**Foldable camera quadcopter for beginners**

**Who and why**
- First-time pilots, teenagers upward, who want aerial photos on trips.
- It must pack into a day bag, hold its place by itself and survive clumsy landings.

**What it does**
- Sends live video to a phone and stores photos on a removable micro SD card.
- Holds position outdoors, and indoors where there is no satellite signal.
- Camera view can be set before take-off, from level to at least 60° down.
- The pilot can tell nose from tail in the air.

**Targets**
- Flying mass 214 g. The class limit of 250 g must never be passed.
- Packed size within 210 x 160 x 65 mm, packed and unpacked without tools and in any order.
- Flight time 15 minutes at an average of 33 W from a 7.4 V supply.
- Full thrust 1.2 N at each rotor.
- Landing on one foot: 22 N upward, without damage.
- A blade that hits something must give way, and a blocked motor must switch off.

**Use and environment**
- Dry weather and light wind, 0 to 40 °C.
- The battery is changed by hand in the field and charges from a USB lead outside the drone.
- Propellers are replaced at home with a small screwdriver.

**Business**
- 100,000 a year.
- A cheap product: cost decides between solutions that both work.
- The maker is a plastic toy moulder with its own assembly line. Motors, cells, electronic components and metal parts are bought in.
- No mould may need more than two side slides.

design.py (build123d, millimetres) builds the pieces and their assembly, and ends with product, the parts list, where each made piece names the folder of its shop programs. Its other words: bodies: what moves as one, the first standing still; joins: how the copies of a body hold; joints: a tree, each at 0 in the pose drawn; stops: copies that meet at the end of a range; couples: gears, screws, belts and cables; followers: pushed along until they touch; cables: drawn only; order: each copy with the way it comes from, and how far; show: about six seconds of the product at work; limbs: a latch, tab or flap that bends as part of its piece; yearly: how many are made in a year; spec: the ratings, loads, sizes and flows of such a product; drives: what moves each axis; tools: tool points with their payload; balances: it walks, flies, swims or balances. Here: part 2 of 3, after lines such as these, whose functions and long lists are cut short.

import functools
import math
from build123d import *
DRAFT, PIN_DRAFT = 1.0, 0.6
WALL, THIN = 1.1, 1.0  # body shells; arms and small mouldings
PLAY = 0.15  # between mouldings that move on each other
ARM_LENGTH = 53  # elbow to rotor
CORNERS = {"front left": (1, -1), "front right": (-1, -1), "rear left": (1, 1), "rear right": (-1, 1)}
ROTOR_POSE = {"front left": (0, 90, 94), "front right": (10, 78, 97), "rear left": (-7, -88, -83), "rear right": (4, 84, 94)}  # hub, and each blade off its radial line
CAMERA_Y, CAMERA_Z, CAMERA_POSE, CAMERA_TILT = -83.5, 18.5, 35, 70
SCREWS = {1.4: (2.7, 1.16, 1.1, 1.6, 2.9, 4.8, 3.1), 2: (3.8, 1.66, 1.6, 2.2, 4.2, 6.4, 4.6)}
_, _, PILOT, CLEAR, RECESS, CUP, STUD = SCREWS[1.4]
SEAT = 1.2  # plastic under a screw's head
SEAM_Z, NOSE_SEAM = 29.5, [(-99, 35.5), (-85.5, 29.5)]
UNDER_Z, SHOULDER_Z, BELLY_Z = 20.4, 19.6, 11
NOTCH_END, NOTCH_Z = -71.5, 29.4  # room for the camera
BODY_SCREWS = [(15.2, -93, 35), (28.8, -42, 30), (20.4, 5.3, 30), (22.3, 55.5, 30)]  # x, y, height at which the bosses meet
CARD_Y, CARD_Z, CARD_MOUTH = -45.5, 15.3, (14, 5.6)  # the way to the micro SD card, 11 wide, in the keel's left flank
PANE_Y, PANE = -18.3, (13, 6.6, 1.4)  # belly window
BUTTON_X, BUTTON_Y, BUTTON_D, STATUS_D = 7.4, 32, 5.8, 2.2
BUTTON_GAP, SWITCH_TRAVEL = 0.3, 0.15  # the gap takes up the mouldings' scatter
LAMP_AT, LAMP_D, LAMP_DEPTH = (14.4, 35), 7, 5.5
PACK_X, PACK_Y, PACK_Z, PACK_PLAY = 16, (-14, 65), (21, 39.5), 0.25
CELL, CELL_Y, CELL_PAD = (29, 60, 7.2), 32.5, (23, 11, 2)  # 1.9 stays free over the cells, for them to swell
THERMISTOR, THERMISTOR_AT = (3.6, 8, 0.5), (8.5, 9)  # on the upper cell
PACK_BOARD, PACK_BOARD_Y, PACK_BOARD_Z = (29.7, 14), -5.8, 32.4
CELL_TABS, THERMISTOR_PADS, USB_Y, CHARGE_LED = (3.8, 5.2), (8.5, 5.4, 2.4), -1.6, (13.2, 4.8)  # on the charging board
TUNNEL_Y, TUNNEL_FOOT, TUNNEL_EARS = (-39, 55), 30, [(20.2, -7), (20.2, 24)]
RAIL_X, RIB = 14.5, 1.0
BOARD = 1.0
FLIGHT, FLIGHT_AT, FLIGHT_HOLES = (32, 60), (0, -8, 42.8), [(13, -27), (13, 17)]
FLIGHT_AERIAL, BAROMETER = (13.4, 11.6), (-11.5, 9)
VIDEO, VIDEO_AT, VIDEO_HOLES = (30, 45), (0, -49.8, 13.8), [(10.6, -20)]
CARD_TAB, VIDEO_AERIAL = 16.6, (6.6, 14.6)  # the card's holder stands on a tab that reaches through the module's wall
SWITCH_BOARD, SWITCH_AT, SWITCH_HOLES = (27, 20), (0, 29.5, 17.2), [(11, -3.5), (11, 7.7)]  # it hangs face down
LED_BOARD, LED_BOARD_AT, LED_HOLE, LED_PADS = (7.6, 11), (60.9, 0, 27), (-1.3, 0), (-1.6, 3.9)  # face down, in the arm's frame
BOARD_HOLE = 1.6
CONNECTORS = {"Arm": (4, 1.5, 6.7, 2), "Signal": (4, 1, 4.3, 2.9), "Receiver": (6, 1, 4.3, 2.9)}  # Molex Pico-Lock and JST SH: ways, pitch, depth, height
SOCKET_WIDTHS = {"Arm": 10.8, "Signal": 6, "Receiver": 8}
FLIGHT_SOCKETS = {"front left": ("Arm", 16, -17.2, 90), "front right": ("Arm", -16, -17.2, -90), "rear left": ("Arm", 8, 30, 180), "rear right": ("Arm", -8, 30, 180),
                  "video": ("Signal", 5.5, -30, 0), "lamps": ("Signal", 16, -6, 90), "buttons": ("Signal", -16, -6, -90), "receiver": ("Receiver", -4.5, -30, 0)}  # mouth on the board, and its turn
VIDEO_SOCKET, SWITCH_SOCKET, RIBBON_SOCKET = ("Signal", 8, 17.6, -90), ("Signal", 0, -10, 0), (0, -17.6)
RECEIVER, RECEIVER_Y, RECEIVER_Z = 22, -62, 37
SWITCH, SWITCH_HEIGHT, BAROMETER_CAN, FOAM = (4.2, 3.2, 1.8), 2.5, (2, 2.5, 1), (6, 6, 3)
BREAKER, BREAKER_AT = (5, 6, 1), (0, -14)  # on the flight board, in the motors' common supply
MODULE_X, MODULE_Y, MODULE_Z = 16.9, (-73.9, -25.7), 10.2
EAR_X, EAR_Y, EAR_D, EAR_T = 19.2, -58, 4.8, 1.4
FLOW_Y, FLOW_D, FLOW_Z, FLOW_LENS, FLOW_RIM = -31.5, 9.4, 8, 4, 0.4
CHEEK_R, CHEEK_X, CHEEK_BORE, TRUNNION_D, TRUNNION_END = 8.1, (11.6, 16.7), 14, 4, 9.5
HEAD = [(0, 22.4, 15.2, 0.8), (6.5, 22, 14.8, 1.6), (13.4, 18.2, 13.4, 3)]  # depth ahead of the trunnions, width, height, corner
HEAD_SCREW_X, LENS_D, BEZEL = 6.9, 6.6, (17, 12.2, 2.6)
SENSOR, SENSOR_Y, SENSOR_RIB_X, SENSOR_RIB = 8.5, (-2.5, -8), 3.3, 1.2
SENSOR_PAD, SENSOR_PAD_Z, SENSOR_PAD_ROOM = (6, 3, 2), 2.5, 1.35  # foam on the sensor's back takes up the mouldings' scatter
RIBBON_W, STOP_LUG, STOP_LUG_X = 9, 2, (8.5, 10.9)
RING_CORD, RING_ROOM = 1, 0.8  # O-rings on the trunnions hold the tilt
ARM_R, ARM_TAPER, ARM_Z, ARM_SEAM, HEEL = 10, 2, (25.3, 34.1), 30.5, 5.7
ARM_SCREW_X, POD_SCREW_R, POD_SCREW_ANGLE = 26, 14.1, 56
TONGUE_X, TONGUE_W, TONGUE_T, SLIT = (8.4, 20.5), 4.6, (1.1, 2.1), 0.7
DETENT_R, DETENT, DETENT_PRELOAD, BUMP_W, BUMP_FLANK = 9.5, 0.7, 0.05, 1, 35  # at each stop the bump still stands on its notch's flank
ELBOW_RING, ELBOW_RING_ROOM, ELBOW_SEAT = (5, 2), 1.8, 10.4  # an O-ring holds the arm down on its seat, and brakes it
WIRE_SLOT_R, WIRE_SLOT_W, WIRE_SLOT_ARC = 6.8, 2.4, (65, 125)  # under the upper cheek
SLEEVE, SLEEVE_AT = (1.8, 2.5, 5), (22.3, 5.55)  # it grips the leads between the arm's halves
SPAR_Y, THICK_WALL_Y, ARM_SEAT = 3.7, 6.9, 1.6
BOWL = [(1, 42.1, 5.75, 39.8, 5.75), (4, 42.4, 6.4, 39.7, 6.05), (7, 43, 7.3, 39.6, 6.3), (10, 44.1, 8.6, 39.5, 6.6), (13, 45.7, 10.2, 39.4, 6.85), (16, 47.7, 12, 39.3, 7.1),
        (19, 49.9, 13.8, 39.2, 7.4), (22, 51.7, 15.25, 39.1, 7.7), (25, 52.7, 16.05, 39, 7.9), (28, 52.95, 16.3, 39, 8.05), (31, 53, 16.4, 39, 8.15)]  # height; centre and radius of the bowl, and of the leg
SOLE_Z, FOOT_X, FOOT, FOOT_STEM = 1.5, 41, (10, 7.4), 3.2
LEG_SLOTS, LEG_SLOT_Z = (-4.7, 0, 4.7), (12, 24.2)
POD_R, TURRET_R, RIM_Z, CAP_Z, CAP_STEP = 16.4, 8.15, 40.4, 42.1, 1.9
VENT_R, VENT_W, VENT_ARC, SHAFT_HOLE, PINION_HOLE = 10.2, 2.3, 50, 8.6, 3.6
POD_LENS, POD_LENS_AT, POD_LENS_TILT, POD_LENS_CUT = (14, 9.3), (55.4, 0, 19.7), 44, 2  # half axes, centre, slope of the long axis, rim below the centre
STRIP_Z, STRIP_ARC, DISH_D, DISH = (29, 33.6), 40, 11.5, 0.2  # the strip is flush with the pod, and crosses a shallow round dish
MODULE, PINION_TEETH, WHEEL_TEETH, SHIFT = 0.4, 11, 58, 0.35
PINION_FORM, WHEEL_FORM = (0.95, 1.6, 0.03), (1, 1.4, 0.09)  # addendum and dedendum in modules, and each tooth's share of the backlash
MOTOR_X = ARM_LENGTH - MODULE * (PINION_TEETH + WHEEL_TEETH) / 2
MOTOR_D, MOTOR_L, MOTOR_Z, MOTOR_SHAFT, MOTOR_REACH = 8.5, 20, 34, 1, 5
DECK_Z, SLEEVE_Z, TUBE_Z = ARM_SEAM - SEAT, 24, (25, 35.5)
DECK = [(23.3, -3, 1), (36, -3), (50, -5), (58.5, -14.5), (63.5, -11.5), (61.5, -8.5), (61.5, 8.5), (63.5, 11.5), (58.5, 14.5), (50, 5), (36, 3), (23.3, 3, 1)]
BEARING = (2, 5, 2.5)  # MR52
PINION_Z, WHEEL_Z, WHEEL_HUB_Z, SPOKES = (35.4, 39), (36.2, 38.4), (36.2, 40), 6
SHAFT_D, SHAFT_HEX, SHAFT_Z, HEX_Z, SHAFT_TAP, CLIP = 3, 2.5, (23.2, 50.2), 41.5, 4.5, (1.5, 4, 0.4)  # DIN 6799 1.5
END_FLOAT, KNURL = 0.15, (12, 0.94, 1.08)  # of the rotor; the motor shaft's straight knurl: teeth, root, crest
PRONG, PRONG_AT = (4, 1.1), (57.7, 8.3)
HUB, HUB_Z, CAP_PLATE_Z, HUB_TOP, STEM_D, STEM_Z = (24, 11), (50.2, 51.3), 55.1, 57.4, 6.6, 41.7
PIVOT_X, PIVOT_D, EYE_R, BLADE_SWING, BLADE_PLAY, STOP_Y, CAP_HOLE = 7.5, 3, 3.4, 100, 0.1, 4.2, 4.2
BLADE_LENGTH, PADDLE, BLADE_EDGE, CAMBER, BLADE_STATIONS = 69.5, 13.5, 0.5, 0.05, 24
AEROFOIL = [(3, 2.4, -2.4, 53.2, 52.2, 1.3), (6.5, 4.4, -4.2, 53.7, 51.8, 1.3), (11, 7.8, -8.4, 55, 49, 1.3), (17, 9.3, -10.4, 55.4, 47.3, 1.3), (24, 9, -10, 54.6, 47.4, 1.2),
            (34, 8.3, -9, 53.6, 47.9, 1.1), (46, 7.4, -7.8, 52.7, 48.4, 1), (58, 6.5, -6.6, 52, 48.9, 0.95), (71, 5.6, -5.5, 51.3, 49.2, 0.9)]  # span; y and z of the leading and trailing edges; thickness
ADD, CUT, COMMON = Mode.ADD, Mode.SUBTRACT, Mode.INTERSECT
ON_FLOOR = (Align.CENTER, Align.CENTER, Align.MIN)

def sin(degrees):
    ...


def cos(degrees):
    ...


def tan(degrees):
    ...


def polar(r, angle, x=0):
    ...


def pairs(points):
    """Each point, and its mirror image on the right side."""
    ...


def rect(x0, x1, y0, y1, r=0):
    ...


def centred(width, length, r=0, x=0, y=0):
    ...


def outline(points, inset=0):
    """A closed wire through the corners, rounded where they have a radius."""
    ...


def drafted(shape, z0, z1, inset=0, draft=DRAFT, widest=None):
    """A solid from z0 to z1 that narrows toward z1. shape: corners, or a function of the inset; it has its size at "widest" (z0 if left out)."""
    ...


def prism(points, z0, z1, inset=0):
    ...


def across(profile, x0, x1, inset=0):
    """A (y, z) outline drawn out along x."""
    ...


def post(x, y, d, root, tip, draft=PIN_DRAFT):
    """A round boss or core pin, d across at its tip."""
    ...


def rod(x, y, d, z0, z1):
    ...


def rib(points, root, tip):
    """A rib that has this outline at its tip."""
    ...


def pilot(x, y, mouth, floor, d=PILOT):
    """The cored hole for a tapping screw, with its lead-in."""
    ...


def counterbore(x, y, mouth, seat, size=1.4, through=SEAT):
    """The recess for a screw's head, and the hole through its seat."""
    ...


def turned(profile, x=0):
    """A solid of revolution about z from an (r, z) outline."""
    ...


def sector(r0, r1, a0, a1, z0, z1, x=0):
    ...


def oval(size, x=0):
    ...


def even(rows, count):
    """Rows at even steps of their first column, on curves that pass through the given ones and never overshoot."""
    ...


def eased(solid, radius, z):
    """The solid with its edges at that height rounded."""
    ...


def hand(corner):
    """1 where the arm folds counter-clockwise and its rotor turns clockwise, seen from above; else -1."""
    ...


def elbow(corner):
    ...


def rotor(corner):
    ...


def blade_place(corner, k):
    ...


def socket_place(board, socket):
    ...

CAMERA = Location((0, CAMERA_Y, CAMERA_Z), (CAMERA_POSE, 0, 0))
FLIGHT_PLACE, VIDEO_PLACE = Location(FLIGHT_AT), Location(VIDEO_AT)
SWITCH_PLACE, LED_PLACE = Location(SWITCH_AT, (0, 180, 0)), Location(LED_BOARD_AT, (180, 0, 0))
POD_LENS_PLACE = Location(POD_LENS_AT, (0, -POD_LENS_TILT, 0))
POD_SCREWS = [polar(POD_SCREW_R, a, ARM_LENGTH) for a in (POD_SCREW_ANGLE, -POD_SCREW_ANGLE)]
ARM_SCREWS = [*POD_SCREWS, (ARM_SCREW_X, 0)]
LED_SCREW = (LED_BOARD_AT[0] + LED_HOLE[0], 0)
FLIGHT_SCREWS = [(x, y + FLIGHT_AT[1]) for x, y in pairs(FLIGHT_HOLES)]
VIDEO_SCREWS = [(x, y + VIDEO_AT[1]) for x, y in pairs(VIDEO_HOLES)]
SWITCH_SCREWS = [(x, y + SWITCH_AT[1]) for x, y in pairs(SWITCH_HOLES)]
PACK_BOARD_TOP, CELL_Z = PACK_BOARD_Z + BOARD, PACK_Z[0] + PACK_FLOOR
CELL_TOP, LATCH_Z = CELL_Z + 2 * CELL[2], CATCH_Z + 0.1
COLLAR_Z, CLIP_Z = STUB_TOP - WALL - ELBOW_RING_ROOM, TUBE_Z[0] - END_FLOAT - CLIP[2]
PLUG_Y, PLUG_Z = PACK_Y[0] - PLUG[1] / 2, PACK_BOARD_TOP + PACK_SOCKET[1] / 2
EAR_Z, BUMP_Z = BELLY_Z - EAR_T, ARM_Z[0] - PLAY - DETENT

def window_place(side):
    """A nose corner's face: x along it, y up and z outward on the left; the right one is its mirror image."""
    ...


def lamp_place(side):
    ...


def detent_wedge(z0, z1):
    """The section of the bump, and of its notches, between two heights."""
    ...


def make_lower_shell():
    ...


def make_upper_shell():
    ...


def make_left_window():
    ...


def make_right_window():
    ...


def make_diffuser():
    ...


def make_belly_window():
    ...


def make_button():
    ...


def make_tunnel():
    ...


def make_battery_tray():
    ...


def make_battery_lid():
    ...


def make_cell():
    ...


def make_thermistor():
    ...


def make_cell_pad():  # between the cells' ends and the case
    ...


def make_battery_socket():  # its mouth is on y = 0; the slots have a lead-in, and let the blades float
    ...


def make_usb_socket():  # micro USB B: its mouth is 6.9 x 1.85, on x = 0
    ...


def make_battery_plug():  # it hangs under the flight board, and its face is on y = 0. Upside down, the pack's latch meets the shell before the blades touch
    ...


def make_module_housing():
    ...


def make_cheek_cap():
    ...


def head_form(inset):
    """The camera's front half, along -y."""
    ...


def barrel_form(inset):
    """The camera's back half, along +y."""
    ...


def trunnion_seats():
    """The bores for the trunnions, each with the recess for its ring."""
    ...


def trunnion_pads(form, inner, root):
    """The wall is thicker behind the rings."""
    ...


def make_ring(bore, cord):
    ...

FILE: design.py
def make_camera_front():
    face, seat, mouth = HEAD[2][0], -SENSOR_Y[1], 1 - SENSOR_Y[0]
    with BuildPart() as nest:  # four stepped ribs seat the sensor and keep it level
        add([Plane.XZ * rib(centred(SENSOR_RIB, 4, x=x, y=z), face - 0.6, mouth) for x, z in pairs([(SENSOR_RIB_X, 5.4), (SENSOR_RIB_X, -5.4)])])
        add(Plane.XZ * drafted(centred(SENSOR, SENSOR), mouth, seat, draft=PIN_DRAFT, widest=seat), mode=CUT)
        add(Plane.XZ * drafted(centred(SENSOR, SENSOR), mouth - 0.1, mouth + 0.9, draft=30, widest=mouth + 0.9), mode=CUT)
        add(head_form(THIN / 2), mode=COMMON)
    with BuildPart() as shell:
        add(head_form(0))
        add(head_form(THIN), mode=CUT)
        add([Plane.XZ * post(x, 0, STUD, face - 0.6, 0) & head_form(THIN / 2) for x in (HEAD_SCREW_X, -HEAD_SCREW_X)])
        add(nest.part)
        add(trunnion_pads(head_form, TRUNNION_END, face - 2))
        add([Plane.XZ * pilot(x, 0, 0, 5) for x in (HEAD_SCREW_X, -HEAD_SCREW_X)], mode=CUT)
        add([*trunnion_seats(), Plane.XZ * rod(0, 0, LENS_D + 0.1, face - 2, face + 1)], mode=CUT)
    return shell.part


def make_camera_back():
    r = HEAD[0][2] / 2
    lug = (NOTCH_Z - CAMERA_Z - STOP_LUG * cos(CAMERA_TILT)) / sin(CAMERA_TILT)  # it meets the housing's rim when level, the shell when tilted
    with BuildPart() as shell:
        add(barrel_form(0))
        add([prism(rect(*sorted(side * x for x in STOP_LUG_X), r - 1.5, lug), 0, STOP_LUG) for side in (1, -1)])
        add(barrel_form(THIN), mode=CUT)
        add([Plane.XZ * post(x, 0, CUP, -r, 0) & barrel_form(THIN / 2) for x in (HEAD_SCREW_X, -HEAD_SCREW_X)])
        add(Plane.XZ * rib(centred(3, THIN, y=SENSOR_PAD_Z), -r + 1.2, -SENSOR_Y[0] - SENSOR_PAD_ROOM))  # through the pad, it holds the sensor on its seat
        add(trunnion_pads(barrel_form, TRUNNION_END - 0.6, -r))
        add([Plane.XZ * counterbore(x, 0, -r - 1, -SEAT) for x in (HEAD_SCREW_X, -HEAD_SCREW_X)], mode=CUT)
        add([*trunnion_seats(), Plane.XZ * prism(centred(RIBBON_W, 1.6, y=-3.6), -r - 1, -2)], mode=CUT)
    return shell.part


def make_bezel():
    with BuildPart() as bezel:
        with BuildSketch():
            RectangleRounded(*BEZEL)
        extrude(amount=1.3)
        with BuildSketch(Plane.XY.offset(1.3)):
            RectangleRounded(BEZEL[0] - 2, BEZEL[1] - 2, BEZEL[2] - 1)
        extrude(amount=-0.3, mode=CUT)
        Cylinder(LENS_D / 2 + 1.4, 1.6, align=ON_FLOOR)
        add(post(0, 0, LENS_D - 0.6, 1.7, -0.1, 30), mode=CUT)
    return bezel.part


def make_camera_sensor():  # board, holder and lens, along -y
    with BuildPart() as sensor:
        with BuildSketch(Plane.XZ.offset(-SENSOR_Y[0])):
            Rectangle(SENSOR, SENSOR)
        extrude(amount=SENSOR_Y[0] - SENSOR_Y[1])
        add(Plane.XZ * turned([(0, -SENSOR_Y[1]), (LENS_D / 2, -SENSOR_Y[1]), (LENS_D / 2, 13.2), (2.2, 13.2), (1.6, 12.6), (0.8, 12.85), (0, 12.9)]))
    return sensor.part


def make_sensor_pad():
    with BuildPart() as pad:
        with BuildSketch():
            RectangleRounded(*SENSOR_PAD[:2], 1)
        extrude(amount=SENSOR_PAD[2])
    return pad.part


def make_flow_sensor():  # it hangs under the video board
    reach = VIDEO_AT[2] - FLOW_Z - 0.2
    with BuildPart() as sensor:
        Box(5, 5, 3, align=(Align.CENTER, Align.CENTER, Align.MAX))
        add(turned([(0, 0.3 - reach), (0.8, 0.3 - reach), (1.1, -reach), (FLOW_LENS / 2, -reach), (FLOW_LENS / 2, -3), (0, -3)]))
    return sensor.part


# ---------------------------------------------------------------- arm and pod

def arm_outline(inset):
    r, heel, end = ARM_R - inset, inset - HEEL, ARM_LENGTH - 11
    edge = lambda x: r / cos(ARM_TAPER) - x * tan(ARM_TAPER)
    tangent, notch = polar(r, 90 - ARM_TAPER), (heel, -math.sqrt(r * r - heel * heel))
    return Wire([*Wire.make_polygon([notch, (heel, -edge(heel)), (end, -edge(end)), (end, edge(end)), tangent], close=False).edges(), Edge.make_three_point_arc(tangent, (-r, 0), notch)])


def beam(end, inset):
    """Half of the arm's box section, from just past its seam to its face at "end"."""
    way = math.copysign(1, end - ARM_SEAM)
    half = drafted(arm_outline, ARM_SEAM - way * (0.3 + inset / 4), end - way * inset, inset, widest=ARM_SEAM)
    return half if inset else eased(half, 0.5, end)


def bowl(inset):
    """Bowl and leg: each section is two circles that run into each other."""
    sections = []
    for k, (z, centre, r, leg, leg_r) in enumerate(BOWL):
        below, above = BOWL[max(k - 1, 0)], BOWL[min(k + 1, len(BOWL) - 1)]
        flare, lean = ((above[i] - below[i]) / (above[0] - below[0]) for i in (2, 1))
        tip = centre + r - inset * math.hypot(1, flare + lean)
        r, leg_r = r - inset * math.hypot(1, flare + lean / 2), leg_r - inset
        centre = tip - r
        x = leg + ((centre - leg) ** 2 + leg_r ** 2 - r ** 2) / (2 * (centre - leg))
        y = math.sqrt(leg_r ** 2 - (x - leg) ** 2)
        sections.append(Wire([Edge.make_three_point_arc((x, -y, z), (tip, 0, z), (x, y, z)), Edge.make_three_point_arc((x, y, z), (leg - leg_r, 0, z), (x, -y, z))]))
    form = (Solid.make_loft(sections) & prism(rect(20, 80, -20, 20), SOLE_Z + inset, 40)).solid()
    return form if inset else eased(form, 0.4, SOLE_Z)


@functools.cache
def arm_bottom_form(inset):
    return (bowl(inset) + beam(ARM_Z[0], inset)).solid()


@functools.cache
def arm_top_form(inset):
    def drum(r, x):
        rim, step, low = r - inset - (RIM_Z - ARM_SEAM) * tan(2), r - CAP_STEP - inset, ARM_SEAM - 0.5 - inset / 4
        if inset:
            return turned([(0, low), (r - inset, low), (rim, RIM_Z - inset - 0.3), (step, RIM_Z - inset - 0.3), (step - 0.6, CAP_Z - inset), (0, CAP_Z - inset)], x)
        return turned([(0, low), (r, low), (rim, RIM_Z, 0.7), (step + 0.55, RIM_Z), (step + 0.45, RIM_Z - 0.35), (step, RIM_Z - 0.35), (step - 0.3, CAP_Z, 1.1), (0, CAP_Z)], x)
    return (drum(POD_R, ARM_LENGTH) + drum(TURRET_R, MOTOR_X) + beam(ARM_Z[1], inset)).solid()


def lens_dome(inset):
    """The pod lens's form, in its own frame: x along it, z into the pod."""
    half = Edge.make_ellipse(POD_LENS[0] - inset, POD_LENS[1] - inset, Plane.XZ, 0, 180)
    return Solid.revolve(Face(Wire([half, Edge.make_line(half @ 1, half @ 0)])), 360, Axis.X)


def lens_opening():
    """The lens's seat in the bowl, and the way down to it."""
    seat = POD_LENS_PLACE * (lens_dome(-0.05) & prism(centred(40, 40), -20, 0.4 - POD_LENS_CUT))
    return seat + Solid.extrude(seat.faces().filter_by(GeomType.PLANE)[0], (0, 0, 8))


def strip_notch(z0, z1):
    return sector(POD_R - THIN - 0.5, POD_R + 0.6, -STRIP_ARC - 0.2, STRIP_ARC + 0.2, z0, z1, ARM_LENGTH)


def pod_dish(form):
    return Plane.YZ * rod(0, sum(STRIP_Z) / 2, DISH_D, ARM_LENGTH + POD_R / 2, ARM_LENGTH + POD_R + 1) - form(DISH)


def arm_ribs(root, far):
    """Two spars, a bulkhead, and thicker side walls where the beam runs into the pod. root: the half's flat face; far: the pod's end. All up to the seam"""
    spars = [rib(rect(1.5, MOTOR_X - 6.6, y - RIB / 2, y + RIB / 2), root, ARM_SEAM) for y in (SPAR_Y, -SPAR_Y)]
    walls = [rib(rect(SLEEVE_AT[0], MOTOR_X + 1.8, *sorted((side * THICK_WALL_Y, side * 14))), far, ARM_SEAM) for side in (1, -1)]
    return [*spars, *walls, rib(centred(1.2, 2 * ARM_R, x=SLEEVE_AT[0]), root, ARM_SEAM)]


def sleeve_seat():
    return Plane.YZ * rod(SLEEVE_AT[1], ARM_SEAM, SLEEVE[1] - 0.3, SLEEVE_AT[0] - 1, SLEEVE_AT[0] + 1)


def make_sleeve():  # slit, so that it goes over the finished harness
    with BuildPart() as sleeve:
        Cylinder(SLEEVE[1] / 2, SLEEVE[2])
        Hole(SLEEVE[0] / 2)
        Box(SLEEVE[1], 0.1, SLEEVE[2], align=(Align.MAX, Align.CENTER, Align.CENTER), mode=CUT)
    return sleeve.part


def leg_slots():
    """Three cooling slots, narrower toward the foot."""
    return [Plane.YZ * drafted([(y - 0.3, LEG_SLOT_Z[0]), (y + 0.3, LEG_SLOT_Z[0]), (y + 0.55, LEG_SLOT_Z[1]), (y - 0.55, LEG_SLOT_Z[1])], 28, MOTOR_X - 2.4, draft=PIN_DRAFT, widest=MOTOR_X - 5) for y in LEG_SLOTS]


@functools.cache
def make_arm_bottom_a():
    _, _, _, _, _, elbow_post, _ = SCREWS[2]
    floor, bore = ARM_Z[0], elbow_post + 2 * PLAY
    with BuildPart() as inside:
        add([post(x, y, CUP - 0.1, 15, DECK_Z) for x, y in ARM_SCREWS])
        add(post(0, 0, bore + 2.2, floor, ARM_SEAM))
        add(arm_ribs(floor, SOLE_Z))
        add([rib(rect(30, MOTOR_X - 2.5, y - RIB / 2, y + RIB / 2), SOLE_Z, MOTOR_Z - MOTOR_L - PLAY) for y in (LEG_SLOTS[2] / 2, LEG_SLOTS[0] / 2)])  # they keep the motor up in its seat
        tongue = [(TONGUE_X[0], floor), (SLEEVE_AT[0], floor), (SLEEVE_AT[0], floor + TONGUE_T[1]), (TONGUE_X[1], floor + TONGUE_T[1]), (TONGUE_X[0], floor + TONGUE_T[0])]
        add(Plane.XZ * prism(tongue, -TONGUE_W / 2, TONGUE_W / 2))  # it thickens toward its root
        add(arm_bottom_form(THIN / 2), mode=COMMON)
    with BuildPart() as arm:
        add(arm_bottom_form(0))
        add([prism(rect(-20, 80, -20, 20), ARM_SEAM, 40), arm_bottom_form(THIN)], mode=CUT)
        add(inside.part)
        add(post(0, 0, bore, floor - 1, ARM_SEAM + 0.1) + post(0, 0, bore - 0.2, floor - 0.1, floor + 0.5, 45), mode=CUT)
        with BuildSketch(Plane.XY.offset(floor - 1)):  # the detent's tongue
            with Locations((sum(TONGUE_X) / 2 - SLIT / 2, 0)):
                Rectangle(TONGUE_X[1] - TONGUE_X[0] + SLIT, TONGUE_W + 2 * SLIT)
            with Locations((sum(TONGUE_X) / 2, 0)):
                Rectangle(TONGUE_X[1] - TONGUE_X[0], TONGUE_W, mode=CUT)
        extrude(amount=TONGUE_T[1] + 1.1, mode=CUT)
        add(across(detent_wedge(BUMP_Z, floor + 0.1), TONGUE_X[0], DETENT_R + 1.1))  # its bump
        add([counterbore(x, y, 15, DECK_Z - SEAT) for x, y in POD_SCREWS] + [counterbore(ARM_SCREW_X, 0, 15, DECK_Z - ARM_SEAT, through=ARM_SEAT)], mode=CUT)
        add([lens_opening(), strip_notch(STRIP_Z[0], ARM_SEAM + 1), sleeve_seat(), *leg_slots()], mode=CUT)
        add(pod_dish(bowl), mode=CUT)
        with BuildSketch(Plane.XY.offset(SOLE_Z - 1)):  # the foot's hole, and four air slits round it
            with Locations((FOOT_X, 0)):
                Ellipse(FOOT[0] / 2 + 0.75, FOOT[1] / 2 + 0.75)
                Ellipse(FOOT[0] / 2 + 0.15, FOOT[1] / 2 + 0.15, mode=CUT)
                Rectangle(20, 1.6, mode=CUT)
                Rectangle(1.6, 20, mode=CUT)
                Circle(FOOT_STEM / 2)
        extrude(amount=THIN + 1, mode=CUT)
    return arm.part


@functools.cache
def make_arm_top_a():
    _, _, _, _, _, _, elbow_stud = SCREWS[2]
    bore, ring = elbow_stud + 2 * PLAY + 0.1, ELBOW_RING[0] + 2 * ELBOW_RING[1]
    with BuildPart() as inside:
        add([post(x, y, STUD - 0.1, CAP_Z, ARM_SEAM) for x, y in POD_SCREWS] + [post(ARM_SCREW_X, 0, CUP - 0.3, CAP_Z, ARM_SEAM)])
        add(arm_ribs(ARM_Z[1], CAP_Z))
        add(post(0, 0, bore + 3, ARM_Z[1], ARM_SEAM))
        add(arm_top_form(THIN / 2), mode=COMMON)
    with BuildPart() as arm:
        add(arm_top_form(0))
        add([prism(rect(-20, 80, -20, 20), 20, ARM_SEAM), arm_top_form(THIN)], mode=CUT)
        add(inside.part)
        add(post(0, 0, ring + 2, ARM_Z[1] - 0.5, COLLAR_Z + 0.8) - post(0, 0, ring + 0.1, COLLAR_Z + 1, COLLAR_Z, 10))  # the friction ring lies in this cup
        add(post(ARM_SCREW_X, 0, STUD - 0.1, ARM_SEAM + 0.5, DECK_Z + 0.1))  # it locates the carrier
        add(post(0, 0, bore, COLLAR_Z + 1, ARM_SEAM - 0.1) + post(0, 0, bore - 0.2, COLLAR_Z + 0.1, COLLAR_Z - 0.4, 45), mode=CUT)
        add([pilot(x, y, ARM_SEAM, ARM_SEAM + 4.5) for x, y in POD_SCREWS] + [pilot(ARM_SCREW_X, 0, DECK_Z + 0.1, ARM_Z[1] - 0.9)], mode=CUT)
        add([strip_notch(ARM_SEAM - 1, STRIP_Z[1]), sleeve_seat()], mode=CUT)
        add(pod_dish(arm_top_form), mode=CUT)
        with BuildSketch(Plane.XY.offset(ARM_Z[1] + 0.1)):  # the leads' way out
            SlotArc(Edge.make_circle(WIRE_SLOT_R, start_angle=WIRE_SLOT_ARC[0], end_angle=WIRE_SLOT_ARC[1]), WIRE_SLOT_W)
        extrude(amount=-THIN - 0.2, mode=CUT)
        with BuildSketch(Plane.XY.offset(CAP_Z + 1)):
            with Locations((ARM_LENGTH, 0)):
                Circle(SHAFT_HOLE / 2)
                for turn in (0, 120, 240):
                    SlotArc(Edge.make_circle(VENT_R, start_angle=turn - VENT_ARC / 2, end_angle=turn + VENT_ARC / 2), VENT_W)
            with Locations((MOTOR_X, 0)):
                Circle(PINION_HOLE / 2)
        extrude(amount=-THIN - 1.2, mode=CUT)
    return arm.part


def other_hand(piece):
    with BuildPart() as mirrored:
        add(piece)
        mirror(about=Plane.XZ, mode=Mode.REPLACE)
    return mirrored.part


def make_arm_bottom_b():
    return other_hand(make_arm_bottom_a())


def make_arm_top_b():
    return other_hand(make_arm_top_a())


def make_pod_lens():
    with BuildPart() as lens:
        add(lens_dome(0))
        add(lens_dome(WALL), mode=CUT)
        add(prism(centred(40, 40), -20, -POD_LENS_CUT), mode=COMMON)
    return lens.part


def make_pod_strip():
    inner = POD_R - THIN - 0.25
    with BuildPart() as strip:
        add(sector(inner - 0.1, POD_R, -STRIP_ARC, STRIP_ARC, STRIP_Z[0] + 0.02, STRIP_Z[1] - 0.02))
        add([sector(inner - RIB, inner, a - 4.5, a + 4.5, STRIP_Z[0] + 0.02, STRIP_Z[1] - 0.02) for a in (STRIP_ARC, -STRIP_ARC)])  # tabs behind the wall
    return strip.part


def make_foot():
    r, floor = FOOT_STEM / 2, SOLE_Z + THIN
    with BuildPart() as foot:
        add(eased(drafted(oval(FOOT), SOLE_Z, 0, draft=3), 0.5, 0))
        add(turned([(0, SOLE_Z - 0.5), (r, SOLE_Z - 0.5), (r, floor), (r + 0.35, floor), (r - 0.5, floor + 1.6), (0, floor + 1.6)]))  # barbed stem
    return foot.part


# ---------------------------------------------------------------- rotor drive

def make_carrier():
    (_, outer, width), seat = BEARING, MOTOR_D / 2
    lens_rim = POD_LENS_PLACE * prism(centred(40, 40), -20, -POD_LENS_CUT)
    with BuildPart() as carrier:
        add(prism(DECK, DECK_Z, ARM_SEAM))
        add(rod(ARM_LENGTH, 0, 2 * (POD_R - THIN - 0.2), 20, 40) + prism(rect(20, 50, -8, 8), 20, 40), mode=COMMON)
        add([post(MOTOR_X, 0, MOTOR_D + 2, DECK_Z, z) for z in (SLEEVE_Z, MOTOR_Z + THIN)] + [post(ARM_LENGTH, 0, outer + 2, DECK_Z, z) for z in TUBE_Z])
        add([rib(rect(MOTOR_X + 4.5, ARM_LENGTH - 2.8, -0.5, 0.5), DECK_Z, z) for z in (TUBE_Z[0] + 1, MOTOR_Z)])
        add([rib(centred(*PRONG, x=PRONG_AT[0], y=y), DECK_Z, 15) - lens_rim for y in (PRONG_AT[1], -PRONG_AT[1])])  # they hold the lens down
        add(post(*LED_SCREW, STUD, DECK_Z, LED_BOARD_AT[2]))
        add(turned([(0, SLEEVE_Z), (seat + 0.3, SLEEVE_Z), (seat + 0.02, SLEEVE_Z + 0.4), (seat - 0.045, MOTOR_Z - 2.6), (seat - 0.045, MOTOR_Z),
                    (2.9, MOTOR_Z), (2.9, MOTOR_Z + 2), (0, MOTOR_Z + 2)], MOTOR_X), mode=CUT)  # the motor's press seat
        add(post(ARM_LENGTH, 0, outer - 0.9, TUBE_Z[0], TUBE_Z[1]), mode=CUT)
        for mouth, way in zip(TUBE_Z, (1, -1)):
            add(rod(ARM_LENGTH, 0, outer - 0.04, mouth - way, mouth + way * width) + post(ARM_LENGTH, 0, outer - 0.2, mouth - way * 0.1, mouth + way * 0.4, 35), mode=CUT)
        add(pilot(*LED_SCREW, LED_BOARD_AT[2], ARM_SEAM + 1), mode=CUT)
        with BuildSketch(Plane.XY.offset(DECK_Z - 1)):
            with Locations((ARM_SCREW_X, 0)):
                Circle(STUD / 2 + 0.05)
            with Locations((ARM_LENGTH, 0)), PolarLocations(POD_SCREW_R + 1, 2, -POD_SCREW_ANGLE, 4 * POD_SCREW_ANGLE):
                SlotCenterToCenter(2, CLEAR - 0.1)
        extrude(amount=SEAT + 2, mode=CUT)
    return carrier.part


def gear_face(teeth, shift, addendum, dedendum, thinning):
    """Involute teeth, 20 degrees, the first one on +x. Below the base circle the flanks run radially into a round root, clear of the mate's tips."""
    pitch = MODULE * teeth / 2
    base, tip, root = pitch * cos(20), pitch + MODULE * (addendum + shift), pitch - MODULE * (dedendum - shift)
    involute = lambda r: math.tan(a := math.acos(min(base / r, 1))) - a
    half = lambda r: math.degrees((MODULE * (math.pi / 2 + 2 * shift * tan(20)) - thinning) / (2 * pitch) + involute(pitch) - involute(r))
    start = max(base, root)
    radii, space = (start, (start + tip) / 2, tip), 180 / teeth - half(start)
    foot = root * cos(space) / (1 - sin(space))
    edges = []
    for k in range(teeth):
        turn, middle = 360 * k / teeth, 360 * (k + 0.5) / teeth
        rise, fall = [polar(r, turn - half(r)) for r in radii], [polar(r, turn + half(r)) for r in reversed(radii)]
        edges += [Edge.make_three_point_arc(*rise), Edge.make_line(rise[-1], fall[0]), Edge.make_three_point_arc(*fall)]
        following, floor = polar(start, middle + space), [polar(foot, middle - space), polar(root, middle), polar(foot, middle + space)]
        edges += [Edge.make_line(fall[-1], floor[0]), Edge.make_three_point_arc(*floor), Edge.make_line(floor[-1], following)] if foot < start else [Edge.make_line(fall[-1], following)]
    return Face(Wire(edges))


def make_pinion():
    with BuildPart() as pinion:
        extrude(gear_face(PINION_TEETH, SHIFT, *PINION_FORM), PINION_Z[1] - PINION_Z[0], dir=(0, 0, 1))
        Hole(MOTOR_SHAFT / 2 - 0.005)  # the motor's knurl cuts into it
    return pinion.part


def make_wheel():
    rim, hub = MODULE * WHEEL_TEETH / 2 - 1.8, SHAFT_D / 2 + 1.3
    with BuildPart() as wheel:
        extrude(gear_face(WHEEL_TEETH, -SHIFT, *WHEEL_FORM), WHEEL_Z[1] - WHEEL_Z[0], dir=(0, 0, 1))
        with BuildSketch():
            Circle(rim)
            Circle(hub, mode=CUT)
            with PolarLocations(rim / 2, SPOKES):
                Rectangle(rim + 1, 1.3, mode=CUT)
        extrude(amount=WHEEL_Z[1] - WHEEL_Z[0], mode=CUT)
        Cylinder(hub, WHEEL_HUB_Z[1] - WHEEL_HUB_Z[0], align=ON_FLOOR)
        Hole(SHAFT_D / 2 - 0.03)
        add(post(0, 0, SHAFT_D - 0.2, -0.1, 0.4, 35), mode=CUT)
    return wheel.part


def make_rotor_shaft():  # knurled under the wheel, hexagonal in the hub, tapped M1.6
    r, journal, groove, top = SHAFT_D / 2, BEARING[0] / 2, (CLIP_Z - 0.05, CLIP_Z + CLIP[2]), SHAFT_Z[1]
    with BuildPart() as shaft:
        add(turned([(0, SHAFT_Z[0]), (journal - 0.3, SHAFT_Z[0]), (journal, SHAFT_Z[0] + 0.3), (journal, groove[0]), (CLIP[0] / 2, groove[0]), (CLIP[0] / 2, groove[1]), (journal, groove[1]),
                    (journal, TUBE_Z[1]), (r, TUBE_Z[1]), (r, HEX_Z), (0, HEX_Z)]))
        with BuildSketch(Plane.XY.offset(HEX_Z)):
            RegularPolygon(SHAFT_HEX / 2, 6, major_radius=False)
        extrude(amount=top - HEX_Z)
        add(rod(0, 0, 1.6, top - SHAFT_TAP, top) + rod(0, 0, 1.25, top - SHAFT_TAP - 1, top), mode=CUT)
    return shaft.part


def make_motor_can():
    with BuildPart() as can:
        Cylinder(MOTOR_D / 2, MOTOR_L, align=(Align.CENTER, Align.CENTER, Align.MAX))
        fillet(can.edges().group_by(Axis.Z)[-1], 0.4)
        Cylinder(1.5, 0.5, align=ON_FLOOR)
        add([rod(0, 0, MOTOR_D - 1, -MOTOR_L - 1, 0.4 - MOTOR_L), rod(0, 0, MOTOR_SHAFT + 0.06, 2 - MOTOR_L, 1)], mode=CUT)
    return can.part


def make_motor_shaft():
    teeth, root, crest = KNURL
    with BuildPart() as shaft:
        add([rod(0, 0, MOTOR_SHAFT, 2 - MOTOR_L, 1), rod(0, 0, root - 0.1, 1, MOTOR_REACH)])
        with BuildSketch(Plane.XY.offset(1)):
            Polygon(*(polar((crest, root)[k % 2] / 2, 180 * k / teeth) for k in range(2 * teeth)), align=None)
        extrude(amount=MOTOR_REACH - 1.4)
    return shaft.part


def make_inner_ring():
    with BuildPart() as ring:
        add(turned([(BEARING[0] / 2, 0), (1.45, 0), (1.45, 0.6), (1.8, 0.6), (1.8, 1.9), (1.45, 1.9), (1.45, BEARING[2]), (BEARING[0] / 2, BEARING[2])]))
    return ring.part


def make_outer_ring():
    with BuildPart() as ring:
        add(turned([(1.5, 0.15), (2.1, 0.15), (2.1, 0), (BEARING[1] / 2, 0), (BEARING[1] / 2, BEARING[2]), (2.1, BEARING[2]), (2.1, 2.35), (1.5, 2.35), (1.5, 1.93), (1.83, 1.93), (1.83, 0.57), (1.5, 0.57)]))
    return ring.part


def make_clip():
    with BuildPart() as clip:
        with BuildSketch():
            Circle(CLIP[1] / 2)
            Circle(CLIP[0] / 2, mode=CUT)
            Rectangle(CLIP[1], 1.28, align=(Align.MIN, Align.CENTER), mode=CUT)
        extrude(amount=CLIP[2])
    return clip.part


# ---------------------------------------------------------------- propeller

def make_hub():
    stop_x = PIVOT_X - (EYE_R - STOP_Y * cos(BLADE_SWING)) / sin(BLADE_SWING)  # the blades' roots meet this block's corners
    pivots = (PIVOT_X, -PIVOT_X)
    with BuildPart() as hub:
        add(prism(oval(HUB), *HUB_Z))
        add([post(0, 0, STEM_D, HUB_Z[0], STEM_Z), *(post(x, 0, CUP - 0.2, HUB_Z[0], HUB_Z[0] - 2.4) for x in pivots)])
        add(prism(centred(2 * PIVOT_X, RIB), HUB_Z[0] - 2, HUB_Z[0]))
        add([rib(centred(RIB, STEM_D + 1), HUB_Z[0], CAP_Z + 0.7), rib(centred(STEM_D + 1, RIB), HUB_Z[0], CAP_Z + 0.7)])
        add(drafted(centred(2 * stop_x, 2 * STOP_Y), HUB_Z[1], CAP_PLATE_Z, draft=PIN_DRAFT))
        add([counterbore(x, 0, HUB_Z[0] - 3, HUB_Z[0]) for x in pivots], mode=CUT)
        with BuildSketch(Plane.XY.offset(STEM_Z)):
            RegularPolygon(SHAFT_HEX / 2 + 0.03, 6, major_radius=False)
        extrude(amount=SHAFT_Z[1] - STEM_Z, mode=CUT)
        add([post(0, 0, SHAFT_HEX - 0.2, STEM_Z - 0.1, STEM_Z + 0.6, 45), rod(0, 0, 1.8, SHAFT_Z[1] - 1, HUB_Z[1] + 1), post(0, 0, CAP_HOLE - 0.1, CAP_PLATE_Z + 1, HUB_Z[1])], mode=CUT)
    return hub.part


def make_hub_cap():
    edge = CAP_PLATE_Z + 1.2
    with BuildPart() as cap:
        add(prism(oval(HUB), CAP_PLATE_Z, edge))
        add(Solid.make_loft([Pos(0, 0, z) * oval((HUB[0] * f, HUB[1] * f))(0) for z, f in ((edge, 1), (HUB_TOP - 0.4, 0.78), (HUB_TOP, 0.45))]))
        add([post(x, 0, PIVOT_D, CAP_PLATE_Z, HUB_Z[1]) for x in (PIVOT_X, -PIVOT_X)])  # the blades' pins
        add([pilot(x, 0, HUB_Z[1], CAP_PLATE_Z + 0.7) for x in (PIVOT_X, -PIVOT_X)], mode=CUT)
        add(rod(0, 0, CAP_HOLE, CAP_PLATE_Z - 1, HUB_TOP + 1), mode=CUT)
    return cap.part


def aerofoil_line(row, lift):
    """Trailing edge, middle and leading edge of a blade's section; lift 1 is its back, -1 its face and 0 its camber line."""
    span, lead, trail, high, low, thick = row
    return [(span, trail, low + lift * BLADE_EDGE / 2), (span, (lead + trail) / 2, (high + low) / 2 + CAMBER * (lead - trail) + lift * thick / 2), (span, lead, high + lift * BLADE_EDGE / 2)]

@functools.cache
def make_blade_ccw():
    low, high = HUB_Z[1] + BLADE_PLAY, CAP_PLATE_Z - BLADE_PLAY
    sections = []
    for row in even(AEROFOIL, BLADE_STATIONS):
        back, face = aerofoil_line(row, 1), aerofoil_line(row, -1)
        sections.append(Wire([Edge.make_three_point_arc(*back), Edge.make_line(back[2], face[2]), Edge.make_three_point_arc(*reversed(face)), Edge.make_line(face[0], back[0])]))
    with BuildPart() as blade:
        add(Solid.make_loft(sections))
        add(prism([(0, -20), (BLADE_LENGTH - 14, -20), (BLADE_LENGTH, -4.3, 3), (BLADE_LENGTH, 4.4, 3), (BLADE_LENGTH - 14, 20), (0, 20)], 40, 60), mode=COMMON)
        add(prism([(-EYE_R, -EYE_R, EYE_R - 0.05), (6, -EYE_R), (PADDLE, -2.2, 1.5), (PADDLE, 2.2, 1.5), (6, EYE_R), (-EYE_R, EYE_R, EYE_R - 0.05)], low, high))
        Hole(PIVOT_D / 2 + BLADE_PLAY)
    return blade.part


def make_blade_cw():
    return other_hand(make_blade_ccw())


# ---------------------------------------------------------------- boards and bought parts

def board_plan(size):
    return centred(*size, 1)


def video_plan():
    """The video board, with the card holder's tab on its left edge."""
    plan, y = board_plan(VIDEO), CARD_Y - VIDEO_AT[1]
    return [*plan[:2], *((x, y + way * CARD_TAB / 2, 0.8) for x, way in ((VIDEO[0] / 2, -1), (MODULE_X, -1), (MODULE_X, 1), (VIDEO[0] / 2, 1))), *plan[2:]]


def bare_board(plan, holes):
    with BuildPart() as board:
        with BuildSketch():
            add(Face(outline(plan)))
            for hole in holes:
                with Locations(hole):
                    Circle(BOARD_HOLE / 2, mode=CUT)
        extrude(amount=BOARD)
    return board.part


def make_flight_board():
    return bare_board(board_plan(FLIGHT), pairs(FLIGHT_HOLES))


def make_video_board():
    return bare_board(video_plan(), pairs(VIDEO_HOLES))


def make_switch_board():
    return bare_board(board_plan(SWITCH_BOARD), pairs(SWITCH_HOLES))


def make_charging_board():
    return bare_board(board_plan(PACK_BOARD), [])


def make_led_board():
    return bare_board(board_plan(LED_BOARD), [LED_HOLE])


def make_barometer():
    with BuildPart() as sensor:
        Box(*BAROMETER_CAN, align=ON_FLOOR)
    return sensor.part


def make_breaker():
    with BuildPart() as breaker:
        Box(*BREAKER, align=ON_FLOOR)
    return breaker.part


def make_barometer_foam():
    with BuildPart() as foam:
        with BuildSketch():
            RectangleRounded(*FOAM[:2], 1)
        extrude(amount=FOAM[2])
    return foam.part


def make_receiver():  # board, ceramic patch above and shield can below
    with BuildPart() as receiver:
        Box(RECEIVER, RECEIVER, BOARD, align=ON_FLOOR)
        add([prism(centred(18, 18, 1.5), BOARD, BOARD + 4), prism(centred(15, 15, 0.5), -2, 0)])
    return receiver.part


def plug_section(kind):
    """A plug's outline, with the key on one shoulder."""
    ways, pitch, _, height = CONNECTORS[kind]
    half = ways * pitch / 2 + 0.4
    return [(-half, 0.3), (half, 0.3), (half, height - 0.9), (half - 0.6, height - 0.3), (-half, height - 0.3)]


def make_socket(kind):  # its mouth is on y = 0 and faces -y
    _, _, depth, height = CONNECTORS[kind]
    with BuildPart() as socket:
        Box(SOCKET_WIDTHS[kind], depth, height, align=(Align.CENTER, Align.MIN, Align.MIN))
        add(Plane.XZ * prism(plug_section(kind), 1 - depth, 1), mode=CUT)
    return socket.part


def make_plug(kind):
    with BuildPart() as plug:
        add(Plane.XZ * prism(plug_section(kind), 1 - CONNECTORS[kind][2], 1.5, -0.015))
    return plug.part


def make_switch():
    with BuildPart() as switch:
        Box(*SWITCH, align=ON_FLOOR)
        add(rod(0, 0, 1.7, SWITCH[2] - 0.5 - SWITCH_TRAVEL, SWITCH[2]), mode=CUT)
    return switch.part


def make_switch_plunger():
    with BuildPart() as plunger:
        add(rod(0, 0, 1.6, SWITCH[2] - 0.5, SWITCH_HEIGHT))
    return plunger.part


def make_led():  # 3 mm, leaded
    with BuildPart() as led:
        add(turned([(0, 0), (1.9, 0), (1.9, 1), (1.5, 1), (1.5, 5.16, 1.45), (0, 5.16)]))
        add(prism(centred(3, 0.5), -4, 0))
    return led.part


def make_screw(d, length, head, height, pointed=True):
    """A cross-recessed pan head screw."""
    tip = (0.1 * d, 0.8 * d) if pointed else (0.38 * d, 0.12 * d)
    with BuildPart() as screw:
        add(turned([(0, -length), (tip[0], -length), (d / 2, tip[1] - length), (d / 2, 0), (head / 2, 0), (head / 2, height, height / 2), (0, height)]))
        with BuildSketch(Plane.XY.offset(height)):
            Rectangle(0.6 * head, 0.15 * head)
            Rectangle(0.15 * head, 0.6 * head)
        extrude(amount=-0.6 * height, mode=CUT)
    return screw.part


def make_tapping_screw(d, length):
    return make_screw(d, length, *SCREWS[d][:2])


def upward(x, y, z):
    """The place of a screw that is driven from below."""
    return Location((x, y, z), (180, 0, 0))


# ---------------------------------------------------------------- assembly

HAND_A, HAND_B = ([c for c in CORNERS if hand(c) == h] for h in (1, -1))
FRONT, REAR = list(CORNERS)[:2], list(CORNERS)[2:]
BEARING_Z = (TUBE_Z[0], TUBE_Z[1] - BEARING[2])
SOCKETS = {**{name: (s[0], socket_place(FLIGHT_PLACE, s)) for name, s in FLIGHT_SOCKETS.items()},
           "video board": ("Signal", socket_place(VIDEO_PLACE, VIDEO_SOCKET)), "switch board": ("Signal", socket_place(SWITCH_PLACE, SWITCH_SOCKET))}
SWITCHES = [Location((x, y, SWITCH_AT[2] - BOARD), (180, 0, 0)) for x, y in pairs([(BUTTON_X, BUTTON_Y)])]


def in_arms(*places, corners=CORNERS):
    return [elbow(c) * p for c in corners for p in places]


def sockets_of(kind):
    return [place for k, place in SOCKETS.values() if k == kind]


def led_place(side):
    return lamp_place(side) * Pos(0, 0, -LAMP_DEPTH - 1)


def copies(piece, places):
    return [place * piece for place in places]


if __name__ == "__main__":
    short_screw, screw, long_screw = (make_tapping_screw(1.4, length) for length in (4, 5, 6))
    led_board, here = make_led_board(), Location()
    assembly = Compound(children=[
        here * make_lower_shell(),  # Lower shell-1
        here * make_upper_shell(),  # Upper shell-1
        *copies(long_screw, [upward(x, y, z - SEAT) for x, y, z in pairs(BODY_SCREWS)]),  # Body screw
        *copies(make_tapping_screw(2, 7), in_arms(upward(0, 0, SEAM_Z - SEAT))),  # Elbow screw
        window_place(1) * make_left_window(),  # Left window-1
        window_place(-1) * make_right_window(),  # Right window-1
        *copies(make_diffuser(), [lamp_place(side) for side in (1, -1)]),  # Diffuser
        *copies(make_led(), [led_place(side) for side in (1, -1)]),  # Nose LED
        Location((0, PANE_Y, BELLY_Z)) * make_belly_window(),  # Belly window-1
        *copies(make_button(), [Location((x, y, BELLY_Z)) for x, y in pairs([(BUTTON_X, BUTTON_Y)])]),  # Button
        SWITCH_PLACE * make_switch_board(),  # Switch board-1
        *copies(make_switch(), SWITCHES),  # Switch
        *copies(make_switch_plunger(), SWITCHES),  # Switch plunger
        *copies(short_screw, [Location((x, y, SWITCH_AT[2])) for x, y in SWITCH_SCREWS]),  # Switch board screw
        here * make_tunnel(),  # Tunnel-1
        *copies(screw, [Location((x, y, TUNNEL_FOOT + SEAT)) for x, y in pairs(TUNNEL_EARS)]),  # Tunnel screw
        Location((0, PACK_Y[0], PLUG_Z)) * make_battery_plug(),  # Battery plug-1
        FLIGHT_PLACE * make_flight_board(),  # Flight board-1
        *copies(short_screw, [Location((x, y, FLIGHT_AT[2] + BOARD)) for x, y in FLIGHT_SCREWS]),  # Flight board screw
        FLIGHT_PLACE * Location((*BAROMETER, BOARD)) * make_barometer(),  # Barometer-1
        FLIGHT_PLACE * Location((*BAROMETER, BOARD)) * make_barometer_foam(),  # Barometer foam-1
        FLIGHT_PLACE * Location((*BREAKER_AT, BOARD)) * make_breaker(),  # Breaker-1
        *copies(make_socket("Arm"), sockets_of("Arm")),  # Arm socket
        *copies(make_plug("Arm"), sockets_of("Arm")),  # Arm plug
        *copies(make_socket("Signal"), sockets_of("Signal")),  # Signal socket
        *copies(make_plug("Signal"), sockets_of("Signal")),  # Signal plug
        *copies(make_socket("Receiver"), sockets_of("Receiver")),  # Receiver socket
        *copies(make_plug("Receiver"), sockets_of("Receiver")),  # Receiver plug
        Location((0, RECEIVER_Y, RECEIVER_Z)) * make_receiver(),  # Satellite receiver-1
        here * make_battery_tray(),  # Battery tray-1
        here * make_battery_lid(),  # Battery lid-1
        *copies(make_cell(), [Location((0, CELL_Y, CELL_Z + k * CELL[2])) for k in (0, 1)]),  # Cell
        Location((0, CELL_Y + CELL[1] / 2, CELL_Z + CELL[2]), (-90, 0, 0)) * make_cell_pad(),  # Cell pad-1
        Location((*THERMISTOR_AT, CELL_TOP)) * make_thermistor(),  # Cell thermistor-1
        Location((0, PACK_BOARD_Y, PACK_BOARD_Z)) * make_charging_board(),  # Charging board-1
        Location((0, PACK_Y[0], PLUG_Z)) * make_battery_socket(),  # Battery socket-1
        Location((PACK_X - 0.2, PACK_BOARD_Y + USB_Y, PACK_BOARD_TOP)) * make_usb_socket(),  # USB socket-1
        here * make_module_housing(),  # Module housing-1
        *copies(make_cheek_cap(), [Location((side * CHEEK_X[1], CAMERA_Y, CAMERA_Z), (0, side * 90, 0)) for side in (1, -1)]),  # Cheek cap
        *copies(long_screw, [upward(x, y, EAR_Z) for x, y in pairs([(EAR_X, EAR_Y)])]),  # Module screw
        VIDEO_PLACE * make_video_board(),  # Video board-1
        *copies(short_screw, [Location((x, y, VIDEO_AT[2] + BOARD)) for x, y in VIDEO_SCREWS]),  # Video board screw
        Location((0, FLOW_Y, VIDEO_AT[2])) * make_flow_sensor(),  # Flow sensor-1
        *copies(make_ring(TRUNNION_D, RING_CORD), [Location((side * (CHEEK_X[0] - RING_ROOM / 2), CAMERA_Y, CAMERA_Z), (0, 90, 0)) for side in (1, -1)]),  # Friction ring
        CAMERA * make_camera_front(),  # Camera front-1
        CAMERA * make_camera_back(),  # Camera back-1
        CAMERA * Location((0, -HEAD[2][0], 0), (90, 0, 0)) * make_bezel(),  # Bezel-1
        CAMERA * make_camera_sensor(),  # Camera sensor-1
        CAMERA * Location((0, SENSOR_Y[0], SENSOR_PAD_Z), (-90, 0, 0)) * make_sensor_pad(),  # Sensor pad-1
        *copies(screw, [CAMERA * Location((x, SEAT, 0), (-90, 0, 0)) for x in (HEAD_SCREW_X, -HEAD_SCREW_X)]),  # Camera screw
        *copies(make_arm_bottom_a(), in_arms(here, corners=HAND_A)),  # Arm bottom A
        *copies(make_arm_bottom_b(), in_arms(here, corners=HAND_B)),  # Arm bottom B
        *copies(make_arm_top_a(), in_arms(here, corners=HAND_A)),  # Arm top A
        *copies(make_arm_top_b(), in_arms(here, corners=HAND_B)),  # Arm top B
        *copies(long_screw, in_arms(*(upward(x, y, DECK_Z - SEAT) for x, y in POD_SCREWS))),  # Pod screw
        *copies(screw, in_arms(upward(ARM_SCREW_X, 0, DECK_Z - ARM_SEAT))),  # Arm screw
        *copies(make_ring(*ELBOW_RING), in_arms(Pos(0, 0, COLLAR_Z + ELBOW_RING_ROOM / 2))),  # Elbow ring
        *copies(make_sleeve(), [elbow(c) * Location((SLEEVE_AT[0], hand(c) * SLEEVE_AT[1], ARM_SEAM), (0, 90, 0)) for c in CORNERS]),  # Lead sleeve
        *copies(make_pod_lens(), in_arms(POD_LENS_PLACE)),  # Pod lens
        *copies(make_pod_strip(), in_arms(Pos(ARM_LENGTH, 0, 0))),  # Pod strip
        *copies(make_foot(), in_arms(Pos(FOOT_X, 0, 0))),  # Foot
        *copies(make_carrier(), in_arms(here)),  # Carrier
        *copies(led_board, in_arms(LED_PLACE, corners=FRONT)),  # Blue LED board
        *copies(led_board, in_arms(LED_PLACE, corners=REAR)),  # Red LED board
        *copies(short_screw, in_arms(upward(*LED_SCREW, LED_BOARD_AT[2] - BOARD))),  # LED board screw
        *copies(make_motor_can(), in_arms(Pos(MOTOR_X, 0, MOTOR_Z))),  # Motor
        *copies(make_motor_shaft(), in_arms(Pos(MOTOR_X, 0, MOTOR_Z))),  # Motor shaft
        *copies(make_pinion(), in_arms(Pos(MOTOR_X, 0, PINION_Z[0]))),  # Pinion
        *copies(make_wheel(), in_arms(Location((ARM_LENGTH, 0, WHEEL_Z[0]), 180 + 180 / WHEEL_TEETH))),  # Wheel
        *copies(make_outer_ring(), in_arms(*(Pos(ARM_LENGTH, 0, z) for z in BEARING_Z))),  # Bearing outer ring
        *copies(make_inner_ring(), in_arms(*(Pos(ARM_LENGTH, 0, z) for z in BEARING_Z))),  # Bearing inner ring
        *copies(make_rotor_shaft(), [rotor(c) for c in CORNERS]),  # Rotor shaft
        *copies(make_clip(), in_arms(Location((ARM_LENGTH, 0, CLIP_Z), 90))),  # Clip
        *copies(make_hub(), [rotor(c) for c in CORNERS]),  # Hub
        *copies(make_hub_cap(), [rotor(c) for c in CORNERS]),  # Hub cap
        *copies(screw, [rotor(c) * upward(x, 0, HUB_Z[0]) for c in CORNERS for x in (PIVOT_X, -PIVOT_X)]),  # Hub screw
        *copies(make_screw(1.6, 5, 3.2, 1.3, False), [rotor(c) * Pos(0, 0, HUB_Z[1]) for c in CORNERS]),  # Propeller screw
        *copies(make_blade_cw(), [blade_place(c, k) for c in HAND_A for k in (0, 1)]),  # Clockwise blade
        *copies(make_blade_ccw(), [blade_place(c, k) for c in HAND_B for k in (0, 1)]),  # Anticlockwise blade
    ])


# ---------------------------------------------------------------- the product

GREY, BLACK, MILKY, UP, DOWN = "#c9c8c5 plastic", "#1e1e20 plastic", "#eceaf0 plastic", [0, 0, 1], [0, 0, -1]


def made(name, material, finish, folder=None):
    return {name: {"folder": folder or name.lower().replace(" ", "_"), "material": material, "finish": finish}}


def bought(name, what, material, finish, grams):
    return {name: {"bought": what, "material": material, "finish": finish, "grams": grams}}


def named(piece, *numbers):
    return [f"{piece}-{n}" for n in numbers]


def xyz(place, *point):
    return [round(v, 3) for v in (place * Pos(*(point or (0, 0, 0)))).position]


def heading(place, *way):
    return [round(v, 4) for v in (place * Pos(*way)).position - place.position]


def put(names, way, travel=40):
    return {"put": [names] if isinstance(names, str) else names, "from": way, "travel": travel}


def stowed_turns(corner):
    """Turns of a rotor and of its second blade that lay both blades side by side over the arm."""
    hub, first, second = ROTOR_POSE[corner]
    along = elbow(corner).orientation.Z + 180 - hand(corner) * 25
    return (along - hub - first + 180) % 360 - 180, -math.copysign(90, second) - second


STOWED = {corner: stowed_turns(corner) for corner in CORNERS}
MOTOR_NAME = "coreless motor 8.5 x 20, knurled shaft 1, 7.4 V, 2.2 A at full load, 0.7 ohm, 50000 rpm unloaded"  # two have their brushes set for each direction
BEARING_NAME = "ball bearing MR52ZZ 2 x 5 x 2.5"
SWITCH_NAME = "tactile switch PTS810 4.2 x 3.2 x 2.5, surface mount, 1.6 N"
pieces = {
    **made("Lower shell", "ABS", GREY), **made("Upper shell", "ABS", GREY), **made("Left window", "PC", "clear"), **made("Right window", "PC", "clear"),
    **made("Diffuser", "PC", MILKY), **made("Belly window", "PC", "#3a3a3c plastic"), **made("Button", "ABS", GREY), **made("Tunnel", "ABS", GREY),
    **made("Battery tray", "ABS", GREY), **made("Battery lid", "ABS", GREY), **made("Cell pad", "foam", "black foam"), **made("Barometer foam", "foam", "black foam"), **made("Sensor pad", "foam", "black foam"),
    **made("Module housing", "ABS", BLACK), **made("Cheek cap", "ABS", BLACK), **made("Camera front", "ABS", BLACK), **made("Camera back", "ABS", BLACK), **made("Bezel", "ABS", BLACK),
    **made("Arm bottom A", "ABS", GREY), **made("Arm bottom B", "ABS", GREY), **made("Arm top A", "ABS", GREY), **made("Arm top B", "ABS", GREY),
    **made("Pod lens", "PC", MILKY), **made("Pod strip", "ABS", BLACK), **made("Foot", "TPE", "black rubber"), **made("Carrier", "PA6-GF30", BLACK),
    **made("Pinion", "PA6", "white plastic"), **made("Wheel", "acetal (POM)", BLACK), **made("Rotor shaft", "bolt steel 23MnB4", "blackened steel"),
    **made("Hub", "PA6", BLACK), **made("Hub cap", "PA6", BLACK), **made("Clockwise blade", "PA6", "#2c2c2e plastic"), **made("Anticlockwise blade", "PA6", "#2c2c2e plastic"),
    **made("Flight board", "FR4", "blue plastic"), **made("Video board", "FR4", "black plastic"), **made("Switch board", "FR4", "green plastic"),
    **made("Blue LED board", "FR4", "white plastic"), **made("Red LED board", "FR4", "white plastic"), **made("Charging board", "FR4", "green plastic"),
    **{name: {"bought": "TAPPING 1.4x4"} for name in ("Switch board screw", "Flight board screw", "Video board screw", "LED board screw")},
    **{name: {"bought": "TAPPING 1.4x5"} for name in ("Tunnel screw", "Camera screw", "Arm screw")},
    "Hub screw": {"bought": "TAPPING 1.4x5", "finish": "blackened steel"}, "Module screw": {"bought": "TAPPING 1.4x6", "finish": "blackened steel"},
    **{name: {"bought": "TAPPING 1.4x6"} for name in ("Body screw", "Pod screw")},
    "Elbow screw": {"bought": "TAPPING 2x7"}, "Propeller screw": {"bought": "ISO7045 M1.6x5"}, "Friction ring": {"bought": "ORING 4x1"}, "Elbow ring": {"bought": "ORING 5x2"},
    **bought("Lead sleeve", "slit silicone sleeve 1.8 x 2.5 x 5", "silicone", "white rubber", 0.015),
    "Clip": {"bought": "DIN6799 1.5"}, "Nose LED": {"bought": "LED 3", "finish": "clear"},
    **bought("Motor", MOTOR_NAME, "steel, nickel plated", "nickel", 4.9), **bought("Motor shaft", MOTOR_NAME, "stainless steel", "steel", 0.18),
    **bought("Bearing outer ring", BEARING_NAME, "bearing steel", "steel", 0.13), **bought("Bearing inner ring", BEARING_NAME, "bearing steel", "steel", 0.06),
    **bought("Switch", SWITCH_NAME, "nylon", "steel", 0.05), **bought("Switch plunger", SWITCH_NAME, "nylon", BLACK, 0.01),
    **bought("Cell", "lithium polymer pouch cell 722960, 3.7 V, 1100 mAh, 20 C", "aluminium foil", "aluminium", 22),
    **bought("Cell thermistor", "film NTC thermistor 68k, B 3950, with leads", "polyimide", "orange plastic", 0.03),
    **bought("Battery socket", "battery blade socket, 2 poles, 10 A", "nylon and plated bronze", BLACK, 0.6),
    **bought("USB socket", "micro USB B socket, surface mount", "stainless steel", "steel", 0.25),
    **bought("Battery plug", "battery blade connector, right angle, board mounted, 2 poles, 10 A", "nylon and plated brass", BLACK, 0.7),
    **bought("Satellite receiver", "GPS and compass module 22 x 22 with ceramic patch, 3.3 V", "ceramic", "#c9b190 plastic", 6),
    **bought("Barometer", "barometric pressure sensor BMP280, 3.3 V", "steel", "steel", 0.01),
    **bought("Breaker", "power MOSFET, P-channel, 30 V, 5 milliohm, 5 x 6 x 1, surface mount", "plastic and glass", BLACK, 0.1),
    **bought("Camera sensor", "MIPI camera module 5 Mpixel with lens and 15-way ribbon, 3.3 V", "plastic and glass", "black plastic", 1),
    **bought("Flow sensor", "optical flow sensor with lens, 3.3 V", "plastic and glass", "black plastic", 0.3),
    **bought("Arm socket", "wire-to-board socket Molex Pico-Lock, 1.5 pitch, 4 ways, 3 A, side entry", "nylon", "white plastic", 0.15),
    **bought("Arm plug", "keyed crimp plug Molex Pico-Lock, 1.5 pitch, 4 ways, 3 A", "nylon", "white plastic", 0.08),
    **bought("Signal socket", "wire-to-board socket JST SH, 4 ways, side entry", "nylon", "white plastic", 0.08),
    **bought("Signal plug", "keyed crimp plug JST SH, 4 ways", "nylon", "white plastic", 0.04),
    **bought("Receiver socket", "wire-to-board socket JST SH, 6 ways, side entry", "nylon", "white plastic", 0.1),
    **bought("Receiver plug", "keyed crimp plug JST SH, 6 ways", "nylon", "white plastic", 0.05),
}
pieces["Rotor shaft"]["threads"] = [{"male": False, "d": 1.6, "pitch": 0.35, "from": [0, 0, SHAFT_Z[1]], "to": [0, 0, SHAFT_Z[1] - SHAFT_TAP]}]

bodies, joints, joins, stops, couples, drives, limbs, followers, cables, arm_steps, propeller_steps = {"frame": ["Lower shell-1"]}, [], [], [], [], [], [], [], [], [], []


def wires(d, colours, path, starts, ends, lane=0):
    """A harness. path: (body, point) along its middle; starts, ends: (body, point, direction) of each wire. The wires run side by side in two layers, "lane" off the middle."""
    middle = [starts[0][1], *(p for _, p in path), ends[0][1]]
    for k, (colour, start, end) in enumerate(zip(colours, starts, ends)):
        through = [list(start)]
        for (body, p), before, after in zip(path, middle, middle[2:]):
            way = ((Vector(after) - Vector(p)).normalized() + (Vector(p) - Vector(before)).normalized()).normalized()
            side = way.cross(Vector(0, 0, 1)).normalized()
            spot = Vector(p) + (side * (k // 2 - (len(colours) - 2) / 4) + side.cross(way) * (k % 2 - 0.5)) * (d + 0.05) + side * lane
            through.append([body, [round(v, 2) for v in spot], [round(v, 3) for v in way]])
        cables.append({"d": d, "finish": f"{colour} plastic", "through": [*through, list(end)]})


def pins(socket, leaving):
    """Where the wires leave a plug (leaving 1) or enter it (-1), from pin 1 on."""
    kind, place = SOCKETS[socket]
    ways, pitch, _, height = CONNECTORS[kind]
    return [("frame", xyz(place, (k - (ways - 1) / 2) * pitch, -1.5, height / 2), heading(place, 0, -leaving, 0)) for k in range(ways)]
